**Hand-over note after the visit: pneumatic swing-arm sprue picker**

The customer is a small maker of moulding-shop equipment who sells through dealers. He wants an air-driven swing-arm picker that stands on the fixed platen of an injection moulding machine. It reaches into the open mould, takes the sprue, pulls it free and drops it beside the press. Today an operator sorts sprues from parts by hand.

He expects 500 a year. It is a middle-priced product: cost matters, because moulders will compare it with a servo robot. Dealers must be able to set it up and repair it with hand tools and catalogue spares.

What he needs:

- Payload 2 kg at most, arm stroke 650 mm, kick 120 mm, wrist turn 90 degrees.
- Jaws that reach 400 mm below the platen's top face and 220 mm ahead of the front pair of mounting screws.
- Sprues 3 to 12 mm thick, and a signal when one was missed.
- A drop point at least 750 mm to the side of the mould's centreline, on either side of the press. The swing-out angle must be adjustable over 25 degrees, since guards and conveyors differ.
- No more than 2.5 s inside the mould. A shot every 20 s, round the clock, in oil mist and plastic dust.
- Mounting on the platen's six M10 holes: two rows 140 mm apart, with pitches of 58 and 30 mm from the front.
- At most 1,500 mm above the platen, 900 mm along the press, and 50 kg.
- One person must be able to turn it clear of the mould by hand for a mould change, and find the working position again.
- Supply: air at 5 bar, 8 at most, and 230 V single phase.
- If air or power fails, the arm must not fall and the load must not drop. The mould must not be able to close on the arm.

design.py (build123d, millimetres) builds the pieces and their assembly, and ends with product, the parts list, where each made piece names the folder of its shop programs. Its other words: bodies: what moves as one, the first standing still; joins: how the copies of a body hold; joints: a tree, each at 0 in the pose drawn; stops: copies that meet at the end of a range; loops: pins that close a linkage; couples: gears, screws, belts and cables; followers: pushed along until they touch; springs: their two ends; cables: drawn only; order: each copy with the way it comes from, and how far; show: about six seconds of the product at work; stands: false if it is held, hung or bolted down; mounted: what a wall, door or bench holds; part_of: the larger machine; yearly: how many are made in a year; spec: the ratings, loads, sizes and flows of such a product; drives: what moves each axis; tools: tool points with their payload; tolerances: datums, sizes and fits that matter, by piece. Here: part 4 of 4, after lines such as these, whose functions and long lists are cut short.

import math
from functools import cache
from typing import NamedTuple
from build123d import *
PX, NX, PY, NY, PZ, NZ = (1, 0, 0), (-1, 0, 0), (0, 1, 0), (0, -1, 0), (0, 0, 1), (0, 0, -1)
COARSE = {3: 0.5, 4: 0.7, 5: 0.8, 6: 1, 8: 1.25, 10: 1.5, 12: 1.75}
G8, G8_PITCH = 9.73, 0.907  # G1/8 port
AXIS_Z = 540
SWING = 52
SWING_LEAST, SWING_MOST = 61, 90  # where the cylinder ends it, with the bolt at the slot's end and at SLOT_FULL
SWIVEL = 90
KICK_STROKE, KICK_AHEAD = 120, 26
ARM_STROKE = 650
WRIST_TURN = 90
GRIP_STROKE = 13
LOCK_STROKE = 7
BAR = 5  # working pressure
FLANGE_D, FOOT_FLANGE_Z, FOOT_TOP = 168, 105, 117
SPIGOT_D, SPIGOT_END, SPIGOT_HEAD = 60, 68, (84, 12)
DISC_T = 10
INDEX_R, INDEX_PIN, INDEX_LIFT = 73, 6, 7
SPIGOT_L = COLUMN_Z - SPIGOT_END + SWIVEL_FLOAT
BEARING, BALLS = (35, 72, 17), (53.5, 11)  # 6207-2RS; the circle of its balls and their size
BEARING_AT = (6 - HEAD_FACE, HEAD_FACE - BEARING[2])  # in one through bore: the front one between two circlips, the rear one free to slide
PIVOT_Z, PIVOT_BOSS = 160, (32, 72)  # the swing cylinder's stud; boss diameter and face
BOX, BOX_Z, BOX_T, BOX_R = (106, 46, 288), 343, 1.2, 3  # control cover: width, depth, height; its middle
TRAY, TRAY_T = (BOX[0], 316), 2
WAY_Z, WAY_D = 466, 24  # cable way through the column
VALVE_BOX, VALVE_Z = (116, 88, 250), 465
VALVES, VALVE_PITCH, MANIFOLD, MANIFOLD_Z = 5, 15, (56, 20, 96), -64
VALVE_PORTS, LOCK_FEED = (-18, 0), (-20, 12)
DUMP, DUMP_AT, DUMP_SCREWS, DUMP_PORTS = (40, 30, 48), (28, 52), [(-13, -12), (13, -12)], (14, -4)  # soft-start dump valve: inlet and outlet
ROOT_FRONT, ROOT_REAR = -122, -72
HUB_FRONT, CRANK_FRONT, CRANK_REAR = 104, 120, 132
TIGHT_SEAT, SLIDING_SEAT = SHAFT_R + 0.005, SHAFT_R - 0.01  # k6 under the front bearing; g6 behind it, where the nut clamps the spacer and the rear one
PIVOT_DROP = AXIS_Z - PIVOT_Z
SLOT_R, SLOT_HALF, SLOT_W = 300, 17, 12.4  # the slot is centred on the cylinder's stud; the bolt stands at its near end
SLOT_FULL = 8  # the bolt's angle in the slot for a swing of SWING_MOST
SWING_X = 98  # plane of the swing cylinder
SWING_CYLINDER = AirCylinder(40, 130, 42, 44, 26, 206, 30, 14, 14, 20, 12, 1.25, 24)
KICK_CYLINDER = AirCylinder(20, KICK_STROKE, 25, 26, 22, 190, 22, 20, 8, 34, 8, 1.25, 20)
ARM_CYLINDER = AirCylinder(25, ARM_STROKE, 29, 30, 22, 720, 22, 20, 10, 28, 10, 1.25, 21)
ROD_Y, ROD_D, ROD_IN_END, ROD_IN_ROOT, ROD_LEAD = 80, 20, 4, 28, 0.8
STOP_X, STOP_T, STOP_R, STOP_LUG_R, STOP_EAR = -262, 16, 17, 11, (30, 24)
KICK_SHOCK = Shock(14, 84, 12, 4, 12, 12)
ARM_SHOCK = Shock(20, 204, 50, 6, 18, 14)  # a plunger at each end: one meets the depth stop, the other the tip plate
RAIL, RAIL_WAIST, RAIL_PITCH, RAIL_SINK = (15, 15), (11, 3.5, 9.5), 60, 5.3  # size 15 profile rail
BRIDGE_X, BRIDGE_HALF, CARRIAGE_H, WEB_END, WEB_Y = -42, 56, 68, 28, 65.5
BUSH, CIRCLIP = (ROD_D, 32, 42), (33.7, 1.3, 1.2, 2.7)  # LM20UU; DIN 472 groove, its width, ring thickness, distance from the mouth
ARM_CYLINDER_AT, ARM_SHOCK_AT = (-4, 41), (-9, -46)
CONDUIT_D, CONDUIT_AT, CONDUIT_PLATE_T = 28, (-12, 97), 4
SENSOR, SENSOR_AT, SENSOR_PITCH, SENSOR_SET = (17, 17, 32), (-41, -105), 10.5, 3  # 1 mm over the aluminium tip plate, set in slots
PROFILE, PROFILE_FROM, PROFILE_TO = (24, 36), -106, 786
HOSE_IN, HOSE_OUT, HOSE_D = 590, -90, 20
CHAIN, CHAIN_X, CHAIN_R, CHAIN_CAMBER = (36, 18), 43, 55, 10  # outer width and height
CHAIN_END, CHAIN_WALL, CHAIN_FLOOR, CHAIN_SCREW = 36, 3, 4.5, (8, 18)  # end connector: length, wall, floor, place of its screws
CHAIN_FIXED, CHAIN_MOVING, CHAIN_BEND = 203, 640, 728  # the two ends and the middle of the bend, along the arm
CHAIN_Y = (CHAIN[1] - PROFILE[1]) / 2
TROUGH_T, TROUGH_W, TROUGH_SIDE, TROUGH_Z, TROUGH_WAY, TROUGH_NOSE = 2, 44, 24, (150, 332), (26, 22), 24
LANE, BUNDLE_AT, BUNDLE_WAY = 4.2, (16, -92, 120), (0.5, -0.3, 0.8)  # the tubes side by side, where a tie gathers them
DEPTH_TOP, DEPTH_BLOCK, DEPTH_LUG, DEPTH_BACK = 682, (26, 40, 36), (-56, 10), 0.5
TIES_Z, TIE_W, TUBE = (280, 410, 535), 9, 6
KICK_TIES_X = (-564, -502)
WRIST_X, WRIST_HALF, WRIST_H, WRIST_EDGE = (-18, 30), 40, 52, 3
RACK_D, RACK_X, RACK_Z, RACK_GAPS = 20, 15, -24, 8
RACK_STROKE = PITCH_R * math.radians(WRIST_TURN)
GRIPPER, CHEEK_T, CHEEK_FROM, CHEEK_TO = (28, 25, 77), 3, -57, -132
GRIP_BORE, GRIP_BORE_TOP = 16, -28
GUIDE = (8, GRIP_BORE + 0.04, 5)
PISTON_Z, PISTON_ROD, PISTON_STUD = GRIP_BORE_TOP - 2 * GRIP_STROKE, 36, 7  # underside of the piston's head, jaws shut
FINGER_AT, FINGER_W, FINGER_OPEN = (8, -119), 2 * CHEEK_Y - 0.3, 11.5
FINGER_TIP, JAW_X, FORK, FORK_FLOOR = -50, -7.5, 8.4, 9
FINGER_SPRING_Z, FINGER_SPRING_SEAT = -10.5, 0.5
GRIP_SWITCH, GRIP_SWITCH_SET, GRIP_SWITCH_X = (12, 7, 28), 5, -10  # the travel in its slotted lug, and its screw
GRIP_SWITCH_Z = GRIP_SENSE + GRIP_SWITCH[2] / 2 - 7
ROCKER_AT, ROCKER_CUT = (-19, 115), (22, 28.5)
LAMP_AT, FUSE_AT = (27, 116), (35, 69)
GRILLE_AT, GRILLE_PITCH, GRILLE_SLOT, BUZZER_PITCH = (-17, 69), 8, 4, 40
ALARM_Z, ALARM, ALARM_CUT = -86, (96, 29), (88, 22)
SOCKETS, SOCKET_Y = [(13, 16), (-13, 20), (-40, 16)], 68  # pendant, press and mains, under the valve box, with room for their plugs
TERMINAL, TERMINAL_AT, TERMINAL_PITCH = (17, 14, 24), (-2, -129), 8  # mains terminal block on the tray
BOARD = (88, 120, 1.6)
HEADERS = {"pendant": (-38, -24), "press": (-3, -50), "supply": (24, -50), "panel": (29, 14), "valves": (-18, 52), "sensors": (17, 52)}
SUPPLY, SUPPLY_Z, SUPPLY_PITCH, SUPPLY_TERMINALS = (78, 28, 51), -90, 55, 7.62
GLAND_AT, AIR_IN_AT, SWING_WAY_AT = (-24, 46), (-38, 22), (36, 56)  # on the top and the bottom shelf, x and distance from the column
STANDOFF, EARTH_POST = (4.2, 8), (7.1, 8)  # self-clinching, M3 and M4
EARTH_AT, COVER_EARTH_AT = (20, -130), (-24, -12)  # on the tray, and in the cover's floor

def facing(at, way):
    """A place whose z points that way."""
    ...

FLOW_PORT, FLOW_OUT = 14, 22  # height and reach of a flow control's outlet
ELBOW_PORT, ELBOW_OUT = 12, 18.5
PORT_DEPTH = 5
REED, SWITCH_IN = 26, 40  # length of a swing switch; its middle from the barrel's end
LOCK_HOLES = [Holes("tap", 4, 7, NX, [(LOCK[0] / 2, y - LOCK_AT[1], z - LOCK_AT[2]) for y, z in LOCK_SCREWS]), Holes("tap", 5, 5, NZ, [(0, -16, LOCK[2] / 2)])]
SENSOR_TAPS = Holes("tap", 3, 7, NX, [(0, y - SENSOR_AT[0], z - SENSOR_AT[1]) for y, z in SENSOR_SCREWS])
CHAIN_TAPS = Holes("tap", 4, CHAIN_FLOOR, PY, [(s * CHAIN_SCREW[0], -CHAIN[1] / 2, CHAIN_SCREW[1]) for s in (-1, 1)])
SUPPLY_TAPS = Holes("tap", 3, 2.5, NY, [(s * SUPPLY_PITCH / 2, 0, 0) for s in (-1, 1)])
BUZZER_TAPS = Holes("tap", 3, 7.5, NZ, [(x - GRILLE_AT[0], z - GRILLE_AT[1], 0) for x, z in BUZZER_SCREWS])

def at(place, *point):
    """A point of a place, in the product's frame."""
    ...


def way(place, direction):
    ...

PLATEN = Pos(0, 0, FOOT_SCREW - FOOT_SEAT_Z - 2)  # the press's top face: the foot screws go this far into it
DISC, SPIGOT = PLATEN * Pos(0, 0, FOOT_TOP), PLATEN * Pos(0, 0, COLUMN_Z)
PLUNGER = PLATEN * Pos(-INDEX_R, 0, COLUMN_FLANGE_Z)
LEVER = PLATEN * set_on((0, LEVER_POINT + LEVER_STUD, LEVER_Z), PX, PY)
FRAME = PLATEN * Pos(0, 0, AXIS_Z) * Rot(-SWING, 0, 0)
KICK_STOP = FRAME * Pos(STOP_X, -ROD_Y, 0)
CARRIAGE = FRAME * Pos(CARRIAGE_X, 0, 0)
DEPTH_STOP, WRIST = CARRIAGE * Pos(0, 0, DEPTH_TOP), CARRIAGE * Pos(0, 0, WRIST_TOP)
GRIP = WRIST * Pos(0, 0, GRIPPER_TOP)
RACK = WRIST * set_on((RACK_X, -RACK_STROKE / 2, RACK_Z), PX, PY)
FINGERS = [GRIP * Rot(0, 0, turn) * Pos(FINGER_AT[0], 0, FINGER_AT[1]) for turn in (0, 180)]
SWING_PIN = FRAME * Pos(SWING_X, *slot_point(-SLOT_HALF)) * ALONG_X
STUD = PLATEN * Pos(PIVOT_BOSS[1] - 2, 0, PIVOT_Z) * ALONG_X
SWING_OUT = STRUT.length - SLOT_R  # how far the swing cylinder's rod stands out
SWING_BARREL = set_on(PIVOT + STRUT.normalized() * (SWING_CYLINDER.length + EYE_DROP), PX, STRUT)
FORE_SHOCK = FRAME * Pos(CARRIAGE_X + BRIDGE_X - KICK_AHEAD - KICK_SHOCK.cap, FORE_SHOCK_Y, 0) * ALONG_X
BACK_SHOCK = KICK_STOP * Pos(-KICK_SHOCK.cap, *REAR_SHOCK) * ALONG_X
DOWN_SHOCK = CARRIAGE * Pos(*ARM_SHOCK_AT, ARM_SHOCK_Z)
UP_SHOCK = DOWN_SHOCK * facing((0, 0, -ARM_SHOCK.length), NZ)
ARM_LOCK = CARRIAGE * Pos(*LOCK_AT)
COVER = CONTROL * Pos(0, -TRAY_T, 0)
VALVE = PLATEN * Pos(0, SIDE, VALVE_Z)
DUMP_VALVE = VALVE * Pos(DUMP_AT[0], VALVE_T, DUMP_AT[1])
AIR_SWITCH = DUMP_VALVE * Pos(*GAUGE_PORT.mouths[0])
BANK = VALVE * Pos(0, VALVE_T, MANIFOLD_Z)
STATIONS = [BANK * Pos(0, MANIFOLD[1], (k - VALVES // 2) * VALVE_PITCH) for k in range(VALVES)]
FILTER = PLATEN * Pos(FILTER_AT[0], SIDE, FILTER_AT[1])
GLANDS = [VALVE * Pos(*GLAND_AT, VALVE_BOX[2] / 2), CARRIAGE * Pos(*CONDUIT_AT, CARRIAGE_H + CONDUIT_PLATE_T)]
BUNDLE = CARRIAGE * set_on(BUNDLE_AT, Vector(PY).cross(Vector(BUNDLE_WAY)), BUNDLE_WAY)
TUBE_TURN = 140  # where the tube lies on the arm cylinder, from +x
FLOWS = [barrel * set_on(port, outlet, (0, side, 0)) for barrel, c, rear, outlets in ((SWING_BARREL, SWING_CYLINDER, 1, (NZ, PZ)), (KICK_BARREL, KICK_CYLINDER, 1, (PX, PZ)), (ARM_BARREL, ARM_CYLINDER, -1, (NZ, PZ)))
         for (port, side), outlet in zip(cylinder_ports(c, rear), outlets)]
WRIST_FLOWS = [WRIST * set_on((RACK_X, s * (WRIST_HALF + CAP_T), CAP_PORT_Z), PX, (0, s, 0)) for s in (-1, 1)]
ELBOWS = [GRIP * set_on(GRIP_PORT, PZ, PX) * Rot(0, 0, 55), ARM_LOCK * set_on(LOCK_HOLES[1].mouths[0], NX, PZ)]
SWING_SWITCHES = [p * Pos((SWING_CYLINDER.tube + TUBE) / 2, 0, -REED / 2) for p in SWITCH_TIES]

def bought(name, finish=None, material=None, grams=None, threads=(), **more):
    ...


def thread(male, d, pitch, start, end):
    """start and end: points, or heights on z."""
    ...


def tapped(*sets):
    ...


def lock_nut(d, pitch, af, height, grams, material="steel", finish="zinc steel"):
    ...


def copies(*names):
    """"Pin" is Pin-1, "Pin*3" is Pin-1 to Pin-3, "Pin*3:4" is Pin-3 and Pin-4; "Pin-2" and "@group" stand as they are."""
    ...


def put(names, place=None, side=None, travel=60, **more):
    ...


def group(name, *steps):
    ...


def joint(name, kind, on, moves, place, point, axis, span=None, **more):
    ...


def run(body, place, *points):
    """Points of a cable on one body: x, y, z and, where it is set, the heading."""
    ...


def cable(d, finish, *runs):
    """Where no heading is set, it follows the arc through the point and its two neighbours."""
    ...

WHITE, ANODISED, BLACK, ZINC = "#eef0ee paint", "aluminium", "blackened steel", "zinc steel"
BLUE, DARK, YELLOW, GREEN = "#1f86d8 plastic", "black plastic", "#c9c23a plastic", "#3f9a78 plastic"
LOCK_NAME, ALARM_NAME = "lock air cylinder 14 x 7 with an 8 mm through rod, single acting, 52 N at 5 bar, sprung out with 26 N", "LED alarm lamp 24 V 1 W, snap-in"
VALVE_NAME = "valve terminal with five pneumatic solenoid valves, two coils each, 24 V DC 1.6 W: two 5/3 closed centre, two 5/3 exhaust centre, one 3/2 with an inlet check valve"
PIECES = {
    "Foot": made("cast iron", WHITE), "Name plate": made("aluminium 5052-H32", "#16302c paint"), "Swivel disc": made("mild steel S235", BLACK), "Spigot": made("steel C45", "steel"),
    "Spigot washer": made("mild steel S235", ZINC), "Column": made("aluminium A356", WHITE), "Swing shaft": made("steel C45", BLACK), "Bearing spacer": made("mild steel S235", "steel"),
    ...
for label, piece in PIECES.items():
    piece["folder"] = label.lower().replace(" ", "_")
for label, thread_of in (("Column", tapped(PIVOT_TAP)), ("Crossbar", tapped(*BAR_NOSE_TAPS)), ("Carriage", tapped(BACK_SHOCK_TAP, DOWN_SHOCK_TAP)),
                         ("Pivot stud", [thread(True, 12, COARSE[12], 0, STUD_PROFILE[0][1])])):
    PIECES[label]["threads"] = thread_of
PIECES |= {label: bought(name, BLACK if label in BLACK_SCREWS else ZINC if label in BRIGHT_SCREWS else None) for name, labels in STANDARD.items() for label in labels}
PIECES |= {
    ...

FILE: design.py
    "Lock cylinder": bought(LOCK_NAME, ANODISED, "aluminium", 120, tapped(*LOCK_HOLES)), "Lock pin": bought(LOCK_NAME, "chrome", "steel", 55),
    "Arm switch": bought("inductive proximity switch 17 x 17, PNP, 24 V, 4 mm", DARK, "PBT", 30, tapped(SENSOR_TAPS)),
    "Grip switch": bought("magnetoresistive position switch, PNP, 24 V, on at 2 mT, off at 1.7 mT, with a slot", DARK, "PBT", 4), "Swing switch": bought("round reed position switch 6 x 26, 24 V", DARK, "PBT", 3),
    "Switch tie": bought("cable tie 9 wide, long", DARK, "PA6", 3, flexible=True),
    "Arm tie": bought("cable tie 9 wide", DARK, "PA6", 2, flexible=True), "Kick tie": bought("cable tie 9 wide, short", DARK, "PA6", 2, flexible=True),
    "Trough tie": bought("cable tie 3.6 wide, short", DARK, "PA6", 0.2, flexible=True), "Tube tie": bought("cable tie 3.6 wide", DARK, "PA6", 0.3, flexible=True),
    "Chain end": bought("end connector for drag chain 12 x 30, bend radius 55, with brass inserts and a tie comb", "#333335 plastic", "PA6", 11, tapped(CHAIN_TAPS)),
    "Flow control": bought("one-way flow control elbow G1/8, 6 mm tube", DARK, "brass and PBT", 20, [thread(True, G8, G8_PITCH, 0, -PORT_DEPTH)]),
    "Elbow": bought("push-in elbow M5, 4 mm tube, swivelling, 10 bar", DARK, "brass and PBT", 5, [thread(True, 5, COARSE[5], 0, -4)]),
    "Conduit gland": bought("conduit gland M32 for 28 mm conduit", DARK, "PA6", 22, [thread(True, 32, 1.5, 0, -11)]), "Gland nut": lock_nut(32, 1.5, 37, 5, 3, "PA6", DARK),
    "Grommet": bought("push-in cable bushing for a 24 mm hole", DARK, "PA6", 2), "Arm grommet": bought("push-in cable bushing for a 20 mm hole", DARK, "PA6", 0.5),
    "Filter regulator": bought("air filter regulator G1/4 with gauge and bracket, 0.5 to 8.5 bar", "dark grey paint", "aluminium and PC", 360),
    "Manifold": bought(VALVE_NAME, ANODISED, "aluminium", 260),
    **{label: bought(VALVE_NAME, "grey plastic", "aluminium and PA6", grams) for label, grams in (("Solenoid valve", 120), ("Small solenoid valve", 120), ("Three-way solenoid valve", 115), ("Double solenoid valve", 120))},
    "Power supply": bought("switch-mode power supply 230 V to 24 V, 25 W, 1.1 A, in a metal case", ANODISED, "aluminium", 170, tapped(SUPPLY_TAPS)),
    "Rocker switch": bought("mains rocker switch, 2-pole, 250 V 16 A, snap-in", DARK, "PA6", 14),
    "Power lamp": bought("LED signal lamp 8 mm, 24 V 0.2 W", DARK, "PC", 3, [thread(True, 8, 0.75, 0, -12)]), "Lamp nut": lock_nut(8, 0.75, 11, 3, 1, "brass", "nickel"),
    "Fuse holder": bought("panel fuse holder 5 x 20 with fuse T1A 250 V", "#b4561e plastic", "PBT", 9, [thread(True, 12, 1, 0, -12)]), "Fuse nut": lock_nut(12, 1, 15, 2.5, 0.3, "PA6", DARK),
    "Alarm lamp": bought(ALARM_NAME, DARK, "PC", 18), "Alarm lens": bought(ALARM_NAME, "#d0222b plastic", "PC", 4),
    "Buzzer": bought("panel buzzer 24 V 0.5 W, 90 dB", DARK, "ABS", 22, tapped(BUZZER_TAPS)),
    "Pendant socket": bought("circular panel socket M16, 10 poles, keyed", "nickel", "zinc", 12, [thread(True, 16, 1, 0, -11)]),
    "Mains socket": bought("circular panel inlet M16, 3 poles with earth, 250 V 5 A, keyed", "nickel", "zinc", 12, [thread(True, 16, 1, 0, -11)]),
    "Press socket": bought("circular panel socket M20, 14 poles, keyed", "nickel", "zinc", 19, [thread(True, 20, 1, 0, -11)]),
    "Socket nut": lock_nut(16, 1, 19, 3, 3, "brass", "nickel"), "Press socket nut": lock_nut(20, 1, 23, 3, 4, "brass", "nickel"),
}
PIECES["Foot screw"]["hosted"] = True
PIECES["Kick shock knob"] = bought(PIECES["Kick shock plunger"]["bought"], BLUE, "acetal (POM)", 1)

BODIES = {
    "base": copies("Foot", "Foot washer*6", "Foot screw*6", "Name plate", "Name plate screw*4"),
    "lever": copies("Swivel lever"),
    "column": copies("Swivel disc", "Spigot", "Spigot screw*4", "Spigot washer", "Spigot end screw", "Column", "Column washer*4", "Column screw*4", "Index plunger", "Bearing outer ring*2", "Head circlip*2",
                     "Pivot stud", "Pivot washer", "Pivot clip", "Control tray", "Standoff*4", "Control board", "Board screw*4", "Earth post*2", "Earth screw*2", "Power supply", "Mains terminal", "Supply screw*4", "Cover bracket*4",
                     "Control tray screw*4", "Control cover", "Clinch nut*8", "Control cover screw*4", "Rocker switch", "Power lamp", "Lamp nut", "Fuse holder", "Fuse nut", "Alarm lamp", "Alarm lens",
                     "Buzzer", "Buzzer screw*4", "Pendant socket", "Press socket", "Mains socket", "Socket nut*2", "Press socket nut", "Valve tray", "Valve tray screw*4", "Manifold", "Solenoid valve", "Small solenoid valve",
                     "Three-way solenoid valve", "Double solenoid valve*2", "Dump valve", "Pressure switch", "Manifold screw*4", "Valve cover", "Valve cover screw*4", "Grommet*4", "Conduit gland-1", "Gland nut-1", "Filter regulator", "Filter screw*2"),
    "index pin": copies("Index pin"),
    "frame": copies("Swing shaft", "Bearing inner ring*2", "Bearing spacer", "Shaft nut", "Root key", "Crank key", "Crank", "Crank screw", "Root bracket", "Root clamp screw",
                    "Root clamp nut", "Guide rod*2", "Root rod screw*2", "End plate", "End rod screw*2", "Beam*2", "Beam screw*12", "Crossbar", "Crossbar screw*2", "Kick cylinder", "Nose nut-1",
                    "Kick tie*2", "Kick shock absorber-1", "Kick shock knob-1", "Kick shock nut-1", "Flow control*3:4"),
    "swing bolt": copies("Swing bolt", "Rod end ball", "Pin spacer", "Swing bolt washer", "Swing bolt nut"),
    "swing barrel": copies("Swing cylinder", "Swing switch*2", "Switch tie*2", "Flow control*2"),
    "swing rod": copies("Swing rod", "Swing rod nut", "Rod end"),
    "fore plunger": copies("Kick shock plunger-1"),
    "kick stop": copies("Kick stop", "Kick stop screw"),
    "carriage": copies("Carriage", "Ball bush*4", "Bush spacer*2", "Bush circlip*2", "Rail block*2", "Rail block seal*4", "Seal screw*4", "Block screw*8", "Kick rod", "Kick rod nut", "Kick rod washer", "Kick float bush", "Kick shock absorber-2", "Kick shock knob-2",
                       "Kick shock nut-2", "Cylinder plate", "Cylinder plate screw*3", "Arm cylinder", "Nose nut-2", "Arm tie*3", "Flow control*5:6", "Arm shock absorber", "Arm shock nut",
                       "Conduit plate", "Conduit plate screw*2", "Conduit gland-2", "Gland nut-2", "Lock plate", "Lock plate screw*2", "Lock cylinder", "Lock screw*2", "Elbow-2", "Arm switch",
                       "Arm switch screw*2", "Chain bracket", "Chain bracket screw*2", "Trough tie", "Tube tie", "Chain end-1", "Chain screw*2"),
    "rear plunger": copies("Kick shock plunger-2"),
    "arm plunger": copies("Arm shock plunger-1"),
    "lower plunger": copies("Arm shock plunger-2"),
    "lock pin": copies("Lock pin"),
    "arm": copies("Arm profile", "Arm grommet*2", "Arm rail", "Rail screw*15", "Chain plate", "Chain plate screw*2", "Chain end-2", "Chain screw*3:4", "Tip plate", "Tip screw*4", "Arm rod", "Arm rod nut", "Arm rod washer", "Arm float bush", "Wrist housing",
                  "Wrist screw*4", "Wrist bush*2", "Near cap", "Far cap", "Cap seal*2", "Cap screw*8", "Wrist hood", "Hood screw*2", "Wrist flow control*2"),
    "depth stop": copies("Depth stop", "Depth stop screw*2"),
    "rack": copies("Rack piston", "Rack seal*2", "Rack bumper*2"),
    "gripper": copies("Gripper body", "Wrist pinion", "Gripper clamp screw", "Rod guide", "Return spring", "Cheek*2", "Cheek screw*4", "Pivot pin*2", "Grip switch", "Grip switch screw", "Elbow-1"),
    "wedge": copies("Gripper piston", "Piston seal", "Piston magnet", "Wedge"),
    "rear finger": copies("Finger-1", "Roller-1", "Roller pin-1", "Finger spring"),
    "front finger": copies("Finger-2", "Roller-2", "Roller pin-2"),
}
KICK_BACK = KICK_STROKE - KICK_AHEAD
DEPTH_MOST = PROFILE_TO - DEPTH_TOP
ARM_SET = ARM_STROKE - DEPTH_MOST  # the stroke that the depth stop is set for
SWING_SET = SLOT_HALF - SLOT_FULL

JOINTS = [
    # The ratchet lever is backed off a sixth of a turn; it has no stop, and screws right out when it is lifted and set back
    joint("swivel lever", "screw", "base", "lever", LEVER, (0, 0, 0), PZ, (0, 60), pitch=COARSE[12]),
    joint("swivel", "hinge", "base", "column", DISC, (0, 0, 0), PZ, (0, SWIVEL), after={"swivel lever": 60, "index pin": INDEX_LIFT}, holds_by=["Swivel lever-1", "Spigot-1"]),
    joint("index pin", "slide", "column", "index pin", PLUNGER, (0, 0, 0), PZ, (0, INDEX_LIFT)),
    # With the bolt in the other half of the slot, the arm swings as far to the other side; one side is listed
    joint("swing", "hinge", "column", "frame", FRAME, (0, 0, 0), NX, (-SWING, SWING_MOST - SWING), after={"swing setting": SWING_SET}),
    joint("swing setting", "hinge", "frame", "swing bolt", FRAME, (CRANK_FRONT, 0, -PIVOT_DROP), NX, (0, 2 * SLOT_HALF), after={"swing": -SWING}, holds_by=["Swing bolt washer-1", "Crank-1"]),
    joint("swing barrel", "hinge", "column", "swing barrel", PLATEN, (SWING_X, 0, PIVOT_Z), PX),
    joint("swing rod", "slide", "swing barrel", "swing rod", SWING_BARREL, (0, 0, 0), PZ, (-SWING_OUT, SWING_CYLINDER.stroke - SWING_OUT)),
    joint("kick stop", "slide", "frame", "kick stop", KICK_STOP, (0, 0, 0), PX, (0, ROOT_FRONT - STOP_X - STOP_T), holds_by=["Kick stop-1", "Guide rod-1"]),
    joint("kick", "slide", "frame", "carriage", CARRIAGE, (0, 0, 0), PX, (-KICK_AHEAD, KICK_BACK), after={"kick stop": KICK_BACK}),
    joint("fore shock", "slide", "frame", "fore plunger", FORE_SHOCK, (0, 0, 0), PZ, (-KICK_SHOCK.stroke, 0)),
    joint("rear shock", "slide", "carriage", "rear plunger", BACK_SHOCK, (0, 0, 0), PZ, (0, KICK_SHOCK.stroke)),
    joint("arm lock", "slide", "carriage", "lock pin", ARM_LOCK, (0, 0, 0), NY, (0, LOCK_STROKE)),
    joint("arm", "slide", "carriage", "arm", CARRIAGE, (-RAIL[1] / 2, 0, 0), NZ, (0, ARM_STROKE), after={"arm lock": LOCK_STROKE, "depth stop": DEPTH_MOST}),
    joint("depth stop", "slide", "arm", "depth stop", DEPTH_STOP, (-RAIL[1] / 2, 0, 0), PZ, (-ARM_SET + ARM_SHOCK.stroke, DEPTH_MOST + DEPTH_BLOCK[2] + 2), holds_by=["Depth stop screw-1", "Arm rail-1"], comes_out=True),
    joint("arm shock", "slide", "carriage", "arm plunger", DOWN_SHOCK, (0, 0, 0), PZ, (-ARM_SHOCK.stroke, 0)),
    joint("lower shock", "slide", "carriage", "lower plunger", UP_SHOCK, (0, 0, 0), PZ, (0, ARM_SHOCK.stroke)),
    joint("wrist", "hinge", "arm", "gripper", WRIST, (0, 0, RACK_Z), PZ, (0, WRIST_TURN)),
    joint("rack", "slide", "arm", "rack", RACK, (0, 0, 0), PZ, (0, RACK_STROKE)),
    # At 0 the jaws are 1 mm apart; with nothing between them the piston goes 0.7 further, until they meet
    joint("grip", "slide", "gripper", "wedge", GRIP, (0, 0, PISTON_Z), PZ, (0, GRIP_STROKE)),
    *[joint(name, "hinge", "gripper", name, place, (0, 0, 0), NY, (0, FINGER_OPEN)) for name, place in zip(("rear finger", "front finger"), FINGERS)],
]
ORDER = [
    group("swivel", put("Swivel disc"), put("Spigot", PLATEN, PZ, 80), put("Spigot screw*4", PLATEN, PZ, 30)),
    group("swing cylinder", put("Swing cylinder, Swing rod"), put("Swing switch*2", SWING_SWITCHES[0], PX), put("Switch tie*2", in_place="tied"), put("Flow control*2", SWING_BARREL, PY), put("Swing rod nut", SWING_BARREL, PZ, 40),
          put("Rod end, Rod end ball", SWING_BARREL, PZ)),
    group("crossbar", put("Crossbar"), put("Kick shock absorber-1, Kick shock plunger-1, Kick shock knob-1", FRAME, NX, 80), put("Kick shock nut-1", FRAME, NX, 80),
          put("Kick cylinder, Kick rod", FRAME, NX, 100), put("Nose nut-1", FRAME, PX, 90), put("Kick rod nut", FRAME, PX, 30), put("Kick rod washer", FRAME, PX, 30), put("Flow control*3:4", FRAME, PZ), put("Kick tie*2", in_place="tied")),
    group("piston", put("Gripper piston"), put("Piston seal", GRIP, PZ, 20), put("Piston magnet", GRIP, PZ, 10), put("Return spring", GRIP, NZ, 50), put("Rod guide", GRIP, NZ, 30), put("Wedge", GRIP, NZ, 20)),
    group("rear finger", put("Finger-1"), put("Roller-1", GRIP, PZ, 20), put("Roller pin-1", GRIP, PY, 25)),
    group("front finger", put("Finger-2"), put("Roller-2", GRIP, PZ, 20), put("Roller pin-2", GRIP, PY, 25)),
    group("gripper", put("Gripper body"), put("@piston", GRIP, NZ, 50),
          put("Cheek-1", GRIP, PY, 20), put("Cheek-2", GRIP, NY, 20), put("Cheek screw*2", GRIP, PY, 30), put("Cheek screw*3:4", GRIP, NY, 30), put("@rear finger", GRIP, PX, 30),
          put("Pivot pin-1", GRIP, PY, 30), put("Finger spring", GRIP, NX, 30), put("@front finger", GRIP, NX, 30), put("Pivot pin-2", GRIP, PY, 30),
          put("Grip switch", GRIP, PY, 20), put("Grip switch screw", GRIP, PY, 20), put("Elbow-1", GRIP, PX, 20)),
    group("rack", put("Rack piston"), put("Rack bumper-1", WRIST, NY, 10), put("Rack bumper-2", WRIST, PY, 10), put("Rack seal-1", WRIST, NY, 20)),
    group("wrist", put("Wrist housing"), put("Wrist bush-1", WRIST, PZ), put("@rack", WRIST, NY, 80),
          put("Rack seal-2", WRIST, PY, 40), put("Wrist pinion", WRIST, PZ, 90), put("Wrist bush-2", WRIST, PZ, 20),
          put("Cap seal-1", WRIST, NY, 10), put("Near cap", WRIST, NY, 20), put("Cap screw*4", WRIST, NY, 20), put("Cap seal-2", WRIST, PY, 10), put("Far cap", WRIST, PY, 20), put("Cap screw*5:8", WRIST, PY, 20),
          put("Wrist flow control-1", WRIST, NY, 20), put("Wrist flow control-2", WRIST, PY, 20), put("Wrist hood", WRIST, NZ, 70), put("Hood screw*2", WRIST, NX, 20), put("@gripper", WRIST, NZ, 30), put("Gripper clamp screw", WRIST, NX, 20)),
    group("arm", put("Arm profile"), put("Arm grommet*2", FRAME, PX, 10), put("Arm rail", FRAME, NX, 30), put("Rail screw*15", FRAME, NX, 30), put("Tip plate", FRAME, NZ, 20), put("Tip screw*4, Arm float bush", FRAME, NZ, 30),
          put("@wrist", FRAME, NZ, 20), put("Wrist screw*4", FRAME, PZ, 30)),
    group("lock", put("Lock plate"), put("Lock cylinder, Lock pin", FRAME, NX, 40), put("Lock screw*2", FRAME, PX, 20), put("Elbow-2", FRAME, PZ, 20), put("Arm switch", FRAME, NX, 30), put("Arm switch screw*2", FRAME, PX, 20)),
    group("conduit plate", put("Conduit plate"), put("Conduit gland-2", FRAME, PZ, 30), put("Gland nut-2", FRAME, NZ, 20)),
    *[group(f"block {k}", put(f"Rail block-{k}, Rail block seal*{2 * k - 1}:{2 * k}"), put(f"Seal screw-{2 * k - 1}", FRAME, NZ, 20), put(f"Seal screw-{2 * k}", FRAME, PZ, 20)) for k in (1, 2)],
    group("carriage", put("Carriage"), put("Ball bush*2", FRAME, NX, 140), put("Bush spacer*2", FRAME, NX, 100), put("Ball bush*3:4", FRAME, NX), put("Bush circlip*2", FRAME, NX, 20),
          put("@block 1", FRAME, NZ, 80), put("@block 2", FRAME, PZ, 80), put("Block screw*8", FRAME, NX, 30),
          put("Kick shock absorber-2, Kick shock plunger-2, Kick shock knob-2", FRAME, NX, 130), put("Kick shock nut-2", FRAME, NX), put("Arm shock absorber, Arm shock plunger*2", FRAME, PZ, 200),
          put("Arm shock nut", FRAME, PZ, 130), put("Cylinder plate", FRAME, NZ, 20), put("Cylinder plate screw*3", FRAME, NZ, 30), put("Arm cylinder, Arm rod", FRAME, PZ, 200), put("Nose nut-2", FRAME, NZ),
          put("Arm rod nut", FRAME, NZ, 30), put("Arm rod washer", FRAME, NZ, 30), put("Flow control-5", FRAME, PX), put("Flow control-6", FRAME, NX), put("Arm tie*3", in_place="tied"), put("@conduit plate", FRAME, PZ, 30),
          put("Conduit plate screw*2", FRAME, PZ, 30), put("Chain bracket", FRAME, NY, 30), put("Chain bracket screw*2", FRAME, NY, 20)),
    group("control tray", put("Control tray"), put("Standoff*4, Earth post-1", PLATEN, PY, 20), put("Power supply, Mains terminal", PLATEN, NY, 20), put("Supply screw*4", PLATEN, PY, 20), put("Control board", PLATEN, NY, 20),
          put("Board screw*4", PLATEN, NY, 20)),
    group("control cover", put("Control cover"), put("Clinch nut-1, Clinch nut-3", PLATEN, PZ, 10), put("Clinch nut-2, Clinch nut-4, Earth post-2", PLATEN, NZ, 10), put("Earth screw-2", PLATEN, PZ, 10),
          put("Rocker switch, Power lamp, Fuse holder", PLATEN, NY, 40),
          put("Alarm lamp, Alarm lens", PLATEN, NY, 20), put("Lamp nut, Fuse nut, Buzzer", PLATEN, PY), put("Buzzer screw*4", PLATEN, NY, 20)),
    group("valve tray", put("Valve tray"), put("Clinch nut*5:8", PLATEN, NY, 10), put("Conduit gland-1", PLATEN, PZ, 30), put("Gland nut-1", PLATEN, NZ, 20), put("Grommet*3:4", PLATEN, NZ, 20),
          put("Pendant socket, Press socket, Mains socket", PLATEN, NZ, 20), put("Socket nut*2, Press socket nut", PLATEN, PZ, 20)),
    group("dump valve", put("Dump valve"), put("Pressure switch", PLATEN, PZ, 20)),
    group("shaft", put("Swing shaft"), put("Bearing outer ring-1, Bearing inner ring-1", PLATEN, PX, 200), put("Bearing spacer", PLATEN, PX, 200)),
    put("Foot"), put("Name plate", PLATEN, NY, 20), put("Name plate screw*4", PLATEN, NY, 20), put("@swivel", PLATEN, PZ, 80), put("Spigot washer", PLATEN, NZ, 80), put("Spigot end screw", PLATEN, NZ, 100),
    put("Swivel lever", PLATEN, PY), put("Foot washer*6", PLATEN, PZ, 20), put("Foot screw*6", PLATEN, PZ, 40),
    put("Column", PLATEN, PZ, 30), put("Column washer*4", PLATEN, PZ, 20), put("Column screw*4", PLATEN, PZ, 40), put("Index plunger, Index pin", PLATEN, PZ, 50),
    put("Head circlip-2", PLATEN, NX, 40), put("@shaft", PLATEN, NX, 220), put("Head circlip-1", PLATEN, NX, 70), put("Bearing outer ring-2, Bearing inner ring-2", PLATEN, PX, 100),
    put("Shaft nut", PLATEN, PX, 80), put("Root key, Crank key", FRAME, PZ, 20), put("Pivot stud", PLATEN, PX, 30), put("@swing cylinder", PLATEN, PX), put("Pivot washer", PLATEN, PX, 20),
    put("Pivot clip", STUD, PY, 20), put("Crank", PLATEN, PX, 40), put("Crank screw", FRAME, PZ, 30),
    put("Pin spacer", SWING_BARREL, PZ, 40), put("Swing bolt", PLATEN, NX, 70), put("Swing bolt washer", PLATEN, PX, 30), put("Swing bolt nut", PLATEN, PX, 30),
    group("root", put("Root bracket"), put("Guide rod*2", FRAME, NX, 40), put("Root rod screw*2", FRAME, PX, 40)),
    put("@root", PLATEN, NX), put("Root clamp screw", FRAME, NY), put("Root clamp nut", FRAME, PY, 20), put("Kick stop", FRAME, NX, 400), put("Kick stop screw", FRAME, NZ, 30),
    put("@carriage", FRAME, NX, 400), put("@crossbar", FRAME, NX, 280), put("Kick float bush", path=[way(FRAME, (110, 0, 0)), way(FRAME, (0, 0, 150))]), put("Crossbar screw*2", FRAME, NZ, 40), put("End plate", FRAME, NX, 30), put("End rod screw*2", FRAME, NX, 40),
    put("Beam-1", FRAME, NY, 30), put("Beam screw*6", FRAME, NY, 40), put("Beam-2", FRAME, PY, 30), put("Beam screw*7:12", FRAME, PY, 40),
    put("@arm", FRAME, NZ, 920), put("@lock", path=[way(FRAME, move) for move in ((0, -5, 0), (20, 0, 0), (0, 5, 0), (40, 0, 0), (0, 0, -120))]), put("Lock plate screw*2", FRAME, PX, 20), put("Depth stop", FRAME, PZ, 160), put("Depth stop screw*2", FRAME, NY, 20),
    put("Chain plate", FRAME, NY, 20), put("Chain plate screw*2", FRAME, NY, 20), put("Chain end*2", FRAME, PY, 40), put("Chain screw*4", FRAME, NY, 20), put("Trough tie, Tube tie", in_place="tied"),
    put("@valve tray", PLATEN, PY, 30), put("Valve tray screw*4, Grommet-2", PLATEN, PY, 20), put("Manifold, Solenoid valve, Small solenoid valve, Three-way solenoid valve, Double solenoid valve*2", path=[[0, 10, 0], [120, 0, 0]]),
    put("@dump valve", PLATEN, PX, 60), put("Manifold screw*4", PLATEN, PY, 40),
    put("Filter regulator", PLATEN, PY, 30), put("Filter screw*2", PLATEN, PY, 20), put("Valve cover", PLATEN, PY, 100), put("Valve cover screw*4", PLATEN, PY, 20),
    put("@control tray", PLATEN, NY, 30), put("Cover bracket*4, Grommet-1", PLATEN, NY, 30), put("Control tray screw*4", PLATEN, NY, 20),
    put("Earth screw-1", PLATEN, NY, 20), put("@control cover", PLATEN, NY),
    put("Control cover screw-1, Control cover screw-3", PLATEN, NZ, 20), put("Control cover screw-2, Control cover screw-4", PLATEN, PZ, 20),
]
BOXED = COVER * Plane.XZ.location  # x, up, and forward from the tray
BOARD_TOP = STANDOFF[1] - TRAY_T + BOARD[2]
CONDUIT = [("column", GLANDS[0] * Pos(0, 0, 27)), ("column", PLATEN * facing((-57, 105, 695), (-0.63, 0.2, 0.75))), ("column", PLATEN * facing((-165, 178, 759), (-0.73, 0.68, 0))),
           ("carriage", PLATEN * facing((-292, 250, 648), (-0.52, -0.22, -0.82))), ("carriage", GLANDS[1] * facing((0, 0, 27), NZ))]
CHAIN_FAR = CHAIN_Y - 2 * CHAIN_R
TUBE_OFF = (ARM_CYLINDER.tube + TUBE) / 2
TUBE_X, TUBE_Y = ARM_CYLINDER_AT[0] + TUBE_OFF * math.cos(math.radians(TUBE_TURN)), ARM_CYLINDER_AT[1] + TUBE_OFF * math.sin(math.radians(TUBE_TURN))


def conduit(a=0, b=0):
    """The line that lies a and b off the conduit's middle."""
    return [p for body, place in CONDUIT for p in run(body, place, (a, b, 0, PZ))]


def to_carriage(a, b):
    """Into the valve box's gland, along the conduit and out under the carriage's gland."""
    return run("column", GLANDS[0], (a, b, -12, PZ)) + conduit(a, b) + run("carriage", GLANDS[1] * facing((0, 0, -12), NZ), (a, b, 0, PZ))


def chain(x=0):
    return (run("carriage", CARRIAGE, (CHAIN_X + x, CHAIN_FAR, CHAIN_FIXED + CHAIN_END, PZ))
            + run("arm", CARRIAGE * Pos(CHAIN_X + x, CHAIN_Y, 0), (0, -2 * CHAIN_R, CHAIN_BEND, (0, CHAIN_CAMBER, 100)), (0, -CHAIN_R, CHAIN_BEND + CHAIN_R, PY), (0, 0, CHAIN_BEND, NZ),
                  (0, 0, CHAIN_MOVING + CHAIN_END, NZ)))


def over_bridge(k):
    """Lane k round the far rod and across the carriage's front, under the kick rod."""
    x, out = -46 - 4.5 * (k % 2), 4.5 * (k // 2)
    return run("carriage", CARRIAGE, (-30, 92, 36 + out), (x - 1, 68, 30 - out), (x, 36 + out / 2, -10 - out), (x, 6, -22 - out))


def down_arm(k, spare_loop=False):
    """Lane k on up the near side, along the drag chain and through the arm's profile."""
    x, out, side = -46 - 4.5 * (k % 2), 4.5 * (k // 2), LANE * (k - 1.5)
    spare = [(40, -92, 130), (56, -92, 128), (65, -98, 137), (57, -105, 144)] if spare_loop else []
    return (over_bridge(k) + run("carriage", CARRIAGE, (x, -26 - out / 2, -20 - out), (x, -46 - out, 2), (x, -58 - out, 30), (-28, -80, 58 - side), (-8 + side / 2, -81, 84 - side))
            + run("carriage", BUNDLE, (side, 0, 0, PZ))
            + run("carriage", CARRIAGE, *spare, (CHAIN_X + side, -110, TROUGH_Z[0], (0, -0.4, 1)), (CHAIN_X + side, CHAIN_FAR, CHAIN_FIXED, PZ)) + chain(side)
            + run("arm", CARRIAGE, (CHAIN_X + side, CHAIN_Y, CHAIN_MOVING, NZ), (23, side, HOSE_IN, (-1, 0, -1)), (15, side, HOSE_IN - 24, NZ), (15, side, HOSE_OUT + 24, NZ), (23, side, HOSE_OUT, (1, 0, -1))))


def from_valve(station, port, lane):
    """Out of a valve and up in front of the others."""
    x = VALVE_PORTS[port]
    return run("column", STATIONS[station], (x, 32, 0, PY), (x + lane, 56, 26, PZ)) + run("column", VALVE, (x + lane, 76, 30, PZ))


def to_swing(port):
    x = VALVE_PORTS[port]
    return (run("column", STATIONS[-1], (x, 32, 0, PY), (x + 24, 55, -8), (SWING_WAY_AT[0] + 7 * port - 4, 50, -44))
            + run("column", VALVE, (SWING_WAY_AT[0] + 7 * port - 4, SWING_WAY_AT[1] + 3, -VALVE_BOX[2] / 2, NZ)))


def into(body, fitting, reach, high):
    return run(body, fitting, (reach - 2, 0, high, NX))


def header(name, x=0):
    return run("column", BOXED, (HEADERS[name][0] + x, HEADERS[name][1], BOARD_TOP + 7, PZ))


def through_column(lane):
    """From the control box into the valve box, so far off the middle of the cable way."""
    return run("column", BOXED, (lane[0], 100 + lane[1], 21), (lane[0], WAY_Z - BOX_Z + lane[1], 2, NZ)) + run("column", VALVE, (lane[0], 5, WAY_Z - VALVE_Z + lane[1], PY))


def to_socket(k, x, y):
    """From the cable way down the valve box's front corner to a socket."""
    return run("column", VALVE, (x + 18, y - 20, 0), (x, y, -34, NZ), (x, y, -66, NZ), (SOCKETS[k][0], SOCKET_Y, 11 - VALVE_BOX[2] / 2, NZ))


def mains(pole, side=1):
    """The terminal block's poles from below: earth, neutral, live."""
    return (TERMINAL_AT[0] + side * TERMINAL[0] / 2, TERMINAL_AT[1] + TERMINAL_PITCH * (pole - 1), TERMINAL[1] / 2, PX)


def edge_header(name, x, lane):
    """From a side-entry header at the board's top edge through the column into the valve box."""
    return run("column", BOXED, (HEADERS[name][0] + x, BOARD[1] / 2, BOARD_TOP + 3, PY)) + through_column(lane)


def backward(points):
    return [(body, here, None if heading is None else -heading) for body, here, heading in points[::-1]]


def boxed(*points):
    return run("column", BOXED, *points)


def terminal(k):
    """The supply's terminals from below: live, neutral, earth, 0 V, 24 V."""
    return (SUPPLY[0] / 2 - 7, SUPPLY_Z + SUPPLY_TERMINALS * (k - 2), 15.5)


def up_the_side(forward):
    return [(47, -55, forward, PY), (47, 80, forward, PY)]


def swing_lead(k):
    way_x, way_y = SWING_WAY_AT[0] + 4 * k - 2, SWING_WAY_AT[1] - 4
    return (edge_header("sensors", 1 + 5 * k, (7 - k, 0.5 - 4 * k)) + run("column", VALVE, (26, 26, -2 - 4 * k), (50, 38 + 4 * k, -36, NZ), (50, 38 + 4 * k, -96, NZ), (way_x, way_y, -VALVE_BOX[2] / 2, NZ)))


# Air: 5 bar from the filter regulator through the soft-start dump valve to the valve terminal and the arm lock. Every cylinder but the gripper's and the lock's has two meter-out flow controls.
# With no current nothing is driven: the dump valve vents the terminal; swing and arm (5/3, closed centre) stop and are held where they are, until their valves' push buttons let the air out;
# kick and wrist (5/3, exhaust centre) go limp; the gripper (3/2, two coils, check valve) keeps its load; the lock pin is out by 2 bar, and the loaded arm would sink only at 1.6.
# 230 V, 0.3 A: mains socket, terminal block, fuse in the live core, 2-pole rocker switch, 24 V supply; all tabs take insulated receptacles.
# Earth goes to a post on the control tray, and from there to the cover and the supply; both trays are screwed on bare seats of the column. The cover's leads let it come 100 mm off.
# 24 V, 1.1 A: the supply feeds the board, which makes 5 V, 0.1 A for its controller and the pendant's line driver.
# Stop chain, 24 V, 0.5 A: the pendant's stop button, the press's stop button, the press's gate and the pressure switch lie in series with a force-guided relay that holds itself.
# It feeds all valve coils and both press relays, comes back only with the pendant's start button, and is read back. The pendant's stop button has a second contact in the press's own stop loop.
# Valve coils (11 x 67 mA, six at once): a MOSFET and a diode each, by one multicore cable to the terminal and on to the dump valve.
# The mould may close through two contacts in series: the controller's relay, and a force-guided one that the arm-up or the swing-out switch feeds directly and that is read back.
# Alarm lamp, buzzer and the press relays: a MOSFET each. The power lamp hangs on 24 V.
# Swing-in, swing-out, arm-up and sprue switches: divider inputs, one lead each (the arm-up and sprue switches' with 0 V as a third core). The pendant's and the press's own cables end at their sockets.
CABLES = [
    cable(CONDUIT_D, "#1c1c1e plastic", conduit()),
    *[cable(CHAIN[1], "#333335 plastic", chain(x * (CHAIN[0] - CHAIN[1]) / 4)) for x in range(-2, 3)],
    cable(8, BLUE, run("column", FILTER, (-34, 28, -17, PZ)), run("column", VALVE, (AIR_IN_AT[0], AIR_IN_AT[1] - 2, -VALVE_BOX[2] / 2, PZ), (-51, 14, -80, PZ), (-51, 14, 34, PZ)),
          run("column", DUMP_VALVE, (-46, 12, DUMP_PORTS[0], PX), (-30, 12, DUMP_PORTS[0], PX))),
    cable(8, BLUE, run("column", DUMP_VALVE, (-30, 12, DUMP_PORTS[1], NX), (-40, 12, DUMP_PORTS[1], NX)), run("column", BANK, (-38, 12, 86, NZ), (-38, 12, 18, NZ))),
    cable(TUBE, BLUE, to_swing(0), run("column", PLATEN, (62, 86, 288)), run("swing barrel", FLOWS[0], (FLOW_OUT + 42, 0, FLOW_PORT + 30)), into("swing barrel", FLOWS[0], FLOW_OUT, FLOW_PORT)),
    cable(TUBE, DARK, to_swing(1), run("column", PLATEN, (68, 88, 290)), into("swing barrel", FLOWS[1], FLOW_OUT, FLOW_PORT)),
    cable(TUBE, BLUE, from_valve(0, 0, -21), to_carriage(-6, -4), run("carriage", CARRIAGE, (-36, 92, 36), (-57, 60, 24), (-58, 40, -18), (-66, 30, -56), (-84, 34, -96)),
          run("frame", CARRIAGE, (-120, 40, -88), (-128, 44, -20), (-123, 43, 10)), into("frame", FLOWS[2], FLOW_OUT, FLOW_PORT)),
    cable(TUBE, DARK, from_valve(0, 1, 21), to_carriage(0, -7), run("carriage", CARRIAGE, (-34, 90, 34), (-57, 66, 24), (-58, 46, -20), (-66, 36, -54), (-84, 40, -90)),
          run("frame", CARRIAGE, (-116, 46, -84), (-134, 42, -24)), run("frame", FRAME, *[(x, 0, (KICK_CYLINDER.tube + TUBE) / 2, NX) for x in (KICK_TIES_X[1] + 6, KICK_TIES_X[0] - 5)]),
          into("frame", FLOWS[3], FLOW_OUT, FLOW_PORT)),
    cable(TUBE, BLUE, from_valve(1, 0, -14), to_carriage(6, -4), run("carriage", CARRIAGE, (14, 98, 36), (39, 78, 36), (38, 52, 20), (25, 41, -16, NZ)), into("carriage", FLOWS[4], FLOW_OUT, FLOW_PORT)),
    cable(TUBE, BLUE, from_valve(1, 1, 14), to_carriage(0, 0), run("carriage", CARRIAGE, (-31, 91, 36), (-50, 80, 62, PZ), (-36, 60, 150), (TUBE_X, TUBE_Y, TIES_Z[0] - 30, PZ), (TUBE_X, TUBE_Y, TIES_Z[2] + 10, PZ)),
          into("carriage", FLOWS[5], FLOW_OUT, FLOW_PORT)),
    cable(4, GREEN, from_valve(2, 0, -7), to_carriage(-7, 2), down_arm(0), run("arm", CARRIAGE, (40, -13, -110), (50, -36, -138)), into("arm", WRIST_FLOWS[0], ELBOW_OUT, ELBOW_PORT)),
    cable(4, BLUE, from_valve(3, 0, 0), to_carriage(-4, 6), down_arm(1), run("arm", CARRIAGE, (36, -2, -116, NZ), (36, -5, -150)), run("gripper", CARRIAGE, (32, -27, -179)), into("gripper", ELBOWS[0], ELBOW_OUT, ELBOW_PORT)),
    cable(2.5, DARK, edge_header("sensors", -9, (5, 4.5)), run("column", VALVE, (-8, 30, 30)), to_carriage(0, 7), down_arm(2, spare_loop=True), run("arm", CARRIAGE, (36, 2, -116, NZ), (36, 0, -155)),
          run("gripper", GRIP, (31, -14, -5), (19, 0, -16), (16, 13, -19), (GRIP_SWITCH[0] / 2, (GRIPPER[1] + GRIP_SWITCH[1]) / 2, GRIP_SWITCH_Z + 5, NX))),
    cable(4, YELLOW, from_valve(2, 1, 7), to_carriage(4, 6), down_arm(3), run("arm", CARRIAGE, (40, 13, -110), (50, 36, -138)), into("arm", WRIST_FLOWS[1], ELBOW_OUT, ELBOW_PORT)),
    cable(4, "#58b4d8 plastic", run("column", BANK, (*LOCK_FEED, MANIFOLD[2] / 2 + 4, PZ)), run("column", VALVE, (-20, 28, 30)), to_carriage(7, 2), over_bridge(4), run("carriage", CARRIAGE, (-50, -24, -42), (-49, -54, -76), (-28, -70, -95)),
          into("carriage", ELBOWS[1], ELBOW_OUT, ELBOW_PORT)),
    cable(3, DARK, edge_header("sensors", -4, (1.5, 7)), run("column", VALVE, (-12, 30, 30)), to_carriage(-8, -9), over_bridge(5), run("carriage", CARRIAGE, (-50, -20, -44), (-42, -25, -76), (-12, -26, -86),
          (WEB_END - SENSOR[0], SENSOR_AT[0], -80, PX))),
    cable(3, DARK, swing_lead(0), run("column", PLATEN, (62, 78, 296)), run("swing barrel", SWING_SWITCHES[0], (18, 14, -36), (0, 0, 0, PZ))),
    cable(3, DARK, swing_lead(1), run("column", PLATEN, (72, 84, 296)), run("swing barrel", SWING_SWITCHES[1], (0, 0, REED, NZ))),
    cable(7, "grey plastic", edge_header("valves", 0, (0, -6.3)), run("column", VALVE, (12, 30, 0)), run("column", STATIONS[-1], (32, 17, 7.2, NZ))),
    cable(3, "grey plastic", run("column", STATIONS[-1], (40, 26, 7.2, PZ)), run("column", DUMP_VALVE, (10, DUMP[1] + 16, -2, PZ))),
    cable(2.5, DARK, edge_header("sensors", 11, (-1.8, 8.4)), run("column", VALVE, (2, 34, 34), (2, 40, 84), (16, 28, 115)), run("column", AIR_SWITCH, (0, 0, 28, NZ))),
    cable(6, "grey plastic", backward(boxed((-47.5, 40, 16, NY), (-47.5, -104, 14, NY), (-28, -126, 9), mains(1, -1))), through_column((-6.6, -1.8)), to_socket(2, -46, 63)),
    cable(2.2, "brown plastic", boxed(mains(2), (30, -121, 20), (46, -106, 33), *up_the_side(33)[:1], (47, 30, 33, PY), (FUSE_AT[0], FUSE_AT[1] - 6, 24, PY))),
    cable(2.2, "brown plastic", boxed((FUSE_AT[0], FUSE_AT[1] + 6, 21, PY), (22, 102, 25), (ROCKER_AT[0] + 8.6, ROCKER_AT[1], 25, NX))),
    cable(2.2, "brown plastic", backward(boxed((*terminal(0), PZ), (40, -94, 27), *up_the_side(27), (36, 124, 23), (ROCKER_AT[0] + 8.6, ROCKER_AT[1] + 10, 25, NX)))),
    cable(2.2, BLUE, boxed(mains(1), (16, -127, 16), (34, -124, 21), (46, -104, 30), *up_the_side(30), (30, 100, 28), (-12, 102, 26), (ROCKER_AT[0] - 5.5, ROCKER_AT[1] - 0.4, 24, PY))),
    cable(2.2, BLUE, backward(boxed((*terminal(1), PZ), (40, -86, 25), *up_the_side(24), (38, 128, 22), (-12, 138, 24), (ROCKER_AT[0] - 5.5, ROCKER_AT[1] + 10.4, 24, NY)))),
    cable(2.2, YELLOW, boxed(mains(0), (EARTH_AT[0] - 2.6, EARTH_AT[1] - 2.6, 6.5, (1, 1, 0)))),
    cable(2.2, YELLOW, boxed((EARTH_AT[0] + 2.6, EARTH_AT[1] - 2.6, 6.5, (1, -1, 0)), (34, -136, 16), (40, -135, 30), (24, -134, 39, NX), (-26, -132, 39, NX), (-42, -128, 30), (-36, -125, 20),
                             (COVER_EARTH_AT[0] - 2, EARTH_POST[1] + 1.5 - BOX[2] / 2, -COVER_EARTH_AT[1], (0.3, -1, -0.3)))),
    cable(2.2, YELLOW, boxed((EARTH_AT[0] + 3.7, EARTH_AT[1], 6.5, PX), (43, -120, 12), (45, -102, 24), (39, -92, 27), (*terminal(2), NZ))),
    *[cable(1.8, colour, header("supply", x), boxed((HEADERS["supply"][0] + 5 + x, -64, 30), (*terminal(k), NZ))) for colour, x, k in ((DARK, 1.25, 3), ("red plastic", -1.25, 4))],
    cable(5, "grey plastic", header("pendant"), boxed((-38, -4, 30, PY), (-32, 34, 24), (-10, 74, 22)), through_column((0.2, 0.2)), to_socket(0, -47, 79)),
    cable(6, "grey plastic", header("press"), boxed((-16, -52, 37), (-31, -28, 37, PY), (-28, 26, 25), (-18, 70, 22)), through_column((-4.2, 4.6)), to_socket(1, -48, 71)),
    cable(2.5, DARK, header("panel", -5), boxed((24, -12, 30), (14, -34, 38), (2, -12, 39), (-2, 30, 38), (GRILLE_AT[0] + 14.8, GRILLE_AT[1] - 14.8, 35, (-1, 1, 0)))),
    cable(2.5, DARK, header("panel", 5), boxed((37, -6, 30), (29, -26, 38), (20, -6, 38), (17, 50, 28), (20, 92, 17), (*LAMP_AT, 28, PZ))),
    cable(2.5, DARK, header("panel"), boxed((29, 32, 30), (20, 44, 39), (11, 28, 42), (10, -40, 42, NY), (14, ALARM_Z + ALARM_CUT[1] / 2 - 0.1, 40, NY))),
]
product = {
    "name": "Pneumatic swing-arm sprue picker robot",
    "yearly": 500,
    "pieces": PIECES,
    "bodies": BODIES,
    "joins": [
        ["Root bracket-1", "Swing shaft-1", "clamp"], ["Crank-1", "Swing shaft-1", "clamp"], *[["Crossbar-1", f"Guide rod-{k}", "clamp"] for k in (1, 2)],
        ["Bearing inner ring-1", "Swing shaft-1", "press"], *[[c, "Column-1", "snap"] for c in copies("Head circlip*2")], *[[c, "Rack piston-1", "glue"] for c in copies("Rack bumper*2")],
        *[[f"Bush circlip-{k}", "Carriage-1", "snap"] for k in (1, 2)], ["Pivot clip-1", "Pivot stud-1", "snap"],
        *[[f"Switch tie-{k}", c, "tie"] for k in (1, 2) for c in ("Swing cylinder-1", f"Swing switch-{k}")],
        *[[c, "Arm cylinder-1", "tie"] for c in copies("Arm tie*3")], *[[c, "Kick cylinder-1", "tie"] for c in copies("Kick tie*2")], ["Trough tie-1", "Chain bracket-1", "tie"],
        *[[c, "Wrist housing-1", "press"] for c in copies("Wrist bush*2")], ["Rod guide-1", "Gripper body-1", "press"], ["Piston magnet-1", "Gripper piston-1", "glue"],
        *[[c, cheek, "press"] for c in copies("Pivot pin*2") for cheek in copies("Cheek*2")], *[[f"Roller pin-{k}", f"Finger-{k}", "press"] for k in (1, 2)],
        *[[c, "Control tray-1", "press"] for c in copies("Standoff*4", "Earth post-1", "Grommet-1")], *[[c, "Control cover-1", "press"] for c in copies("Clinch nut*4", "Earth post-2")],
        *[[c, "Arm profile-1", "press"] for c in copies("Arm grommet*2")],
        *[[c, "Valve tray-1", "press"] for c in copies("Clinch nut*5:8", "Grommet*2:4")], *[[c, "Control cover-1", "snap"] for c in copies("Rocker switch", "Alarm lamp")],
    ],
    "joints": JOINTS,
    "loops": [{"between": ["swing rod", "swing bolt"], "at": at(SWING_PIN, 0, 0, 0), "axis": list(PX)}],
    "couples": [{"follows": "wrist", "drive": "rack", "ratio": WRIST_TURN / RACK_STROKE, "between": ["Wrist pinion-1", "Rack piston-1"]}],
    "followers": [
        {"joint": "rear finger", "between": ["Roller-1", "Wedge-1"], "toward": 1}, {"joint": "front finger", "between": ["Roller-2", "Wedge-1"], "toward": 1},
        {"joint": "fore shock", "between": ["Kick shock plunger-1", "Carriage-1"], "toward": 1}, {"joint": "rear shock", "between": ["Kick shock plunger-2", "Kick stop-1"], "toward": 1},
        {"joint": "arm shock", "between": ["Arm shock plunger-1", "Depth stop-1"], "toward": 1}, {"joint": "lower shock", "between": ["Arm shock plunger-2", "Tip plate-1"], "toward": 1},
    ],
    "stops": [
        *[{"joint": "kick", "at": end, "between": ["Kick rod-1", "Kick cylinder-1"]} for end in (-KICK_AHEAD, KICK_BACK)],
        *[{"joint": "arm", "at": end, "between": ["Arm rod-1", "Arm cylinder-1"]} for end in (0, ARM_STROKE)],
        {"joint": "rack", "at": 0, "between": ["Rack piston-1", "Near cap-1"]}, {"joint": "rack", "at": RACK_STROKE, "between": ["Rack piston-1", "Far cap-1"]},
        {"joint": "grip", "at": GRIP_STROKE, "between": ["Gripper piston-1", "Gripper body-1"]},
    ],
    "springs": [
        {"copy": "Return spring-1", "from": ["gripper", at(GRIP, 0, 0, GUIDE[2] - GRIPPER[2])], "to": ["wedge", at(GRIP, 0, 0, PISTON_Z)]},
        {"copy": "Finger spring-1", "from": ["front finger", at(FINGERS[1], FINGER_SPRING_SEAT, 0, FINGER_SPRING_Z)], "to": ["rear finger", at(FINGERS[0], FINGER_SPRING_SEAT, 0, FINGER_SPRING_Z)]},
    ],

    "drives": [  # rated at 5 bar, peak at 6
        {"joint": "swing", "by": ["Swing cylinder-1", "Swing rod-1"], "rated": 44, "peak": 53, "speed": 120},  # at 90 degrees, where the load is greatest; 29 to 80 N m elsewhere
        {"joint": "kick", "by": ["Kick cylinder-1", "Kick rod-1"], "rated": 157, "peak": 188, "speed": 400},  # pulling the sprue; 132 N forward
        {"joint": "arm", "by": ["Arm cylinder-1", "Arm rod-1"], "rated": 206, "peak": 247, "speed": 1500},  # lifting; 245 N down
        {"joint": "arm lock", "by": ["Lock cylinder-1", "Lock pin-1"], "rated": 26, "peak": 36, "speed": 70},  # less the spring; worked by the dump valve
        {"joint": "rack", "by": ["Wrist housing-1", "Rack piston-1"], "rated": 157, "peak": 188, "speed": 63},  # 1.5 N m at the wrist; its two flow controls set the speed
        {"joint": "grip", "by": ["Gripper body-1", "Gripper piston-1"], "rated": 72, "peak": 92, "speed": 130},  # less the spring; about 50 N on a sprue
    ],
    "tools": [{"on": "Finger-1", "at": at(FINGERS[0], JAW_X, 0, FINGER_TIP + 12), "payload_kg": 2}],
    "tolerances": {  # the guide rods' distance is held alike in both castings
        "Root bracket": {"general": "ISO 2768-mK", "features": [{"at": [ROD_IN_ROOT / 2, s * ROD_Y, 0], "d": ROD_D, "size": "H7", "position": 0.03} for s in (-1, 1)]},
        "Carriage": {"general": "ISO 2768-mK", "features": [{"at": [0, s * ROD_Y, 0], "d": BUSH[1], "size": "H7", "position": 0.03} for s in (-1, 1)]},
        "Column": {"general": "ISO 2768-mK", "features": [{"at": [x + BEARING[2] / 2, 0, AXIS_Z], "d": BEARING[1], "size": "H7"} for x in BEARING_AT]},
        "Swing shaft": {"general": "ISO 2768-mK", "features": [{"at": [0, 0, z + BEARING[2] / 2], "d": 2 * r, "size": "js6", "ra": 0.8} for z, r in zip(BEARING_AT, (TIGHT_SEAT, SLIDING_SEAT))]},
        # the three lengths that leave the swivel its float
        "Swivel disc": {"general": "ISO 2768-mK", "datums": [[SPIGOT_D, 0, 0]], "features": [{"at": [SPIGOT_D, 0, DISC_T], "place": 0.05}]},
        "Spigot": {"general": "ISO 2768-mK", "datums": [[SPIGOT_HEAD[0] / 2 - 5, 0, 0]], "features": [{"at": [SPIGOT_D / 3, 0, -SPIGOT_L], "place": 0.05}]},
        "Foot": {"general": "ISO 2768-mK", "datums": [[SPIGOT_D, 0, FOOT_TOP]], "features": [{"at": [SPIGOT_D / 2 + 4, 0, SPIGOT_END], "place": 0.15}]},
    },
    "cables": CABLES,
    "order": ORDER,
    "show": [
        {"move": {"kick stop": KICK_BACK, "arm lock": LOCK_STROKE}, "seconds": 0.3},
        {"move": {"swing": -SWING, "swing setting": 0, "rack": RACK_STROKE, "kick": KICK_BACK, "grip": GRIP_STROKE}, "seconds": 0.8},
        {"move": {"arm": ARM_SET}, "seconds": 0.6},
        {"move": {"kick": -KICK_AHEAD}, "seconds": 0.4},
        {"move": {"grip": 0}, "seconds": 0.2},
        {"move": {"kick": KICK_BACK}, "seconds": 0.4},
        {"move": {"arm": 0}, "seconds": 0.6},
        {"move": {"swing": SWING_LEAST - SWING, "swing setting": 0, "rack": 0}, "seconds": 0.8},
        {"move": {"arm": ARM_SET}, "seconds": 0.6},
        {"move": {"grip": GRIP_STROKE}, "seconds": 0.2},
        {"move": {"arm": 0}, "seconds": 0.6},
        {"move": {"grip": 0}, "seconds": 0.2},
    ],
    "stands": False,
    "part_of": "injection moulding machine",
    "mounted": copies("Foot", "Foot screw*6"),
    # The flows end behind the pistons of wrist and gripper; the other cylinders are bought.
    "spec": {"grams": 45000, "volts": 230, "watts": 25, "flows": [
        {"of": "air", "bar": BAR, "in": at(WRIST_FLOWS[0], ELBOW_OUT - 1, 0, ELBOW_PORT), "out": at(WRIST, RACK_X, 1 - WRIST_HALF, RACK_Z + 8), "bore": 1.2},
        {"of": "air", "bar": BAR, "in": at(WRIST_FLOWS[1], ELBOW_OUT - 1, 0, ELBOW_PORT), "out": at(WRIST, RACK_X, WRIST_HALF - 6, RACK_Z), "bore": 1.2},
        {"of": "air", "bar": BAR, "in": at(ELBOWS[0], ELBOW_OUT - 1, 0, ELBOW_PORT), "out": at(GRIP, 0, 0, GRIP_BORE_TOP - 6), "bore": 1.2},
    ]},
}
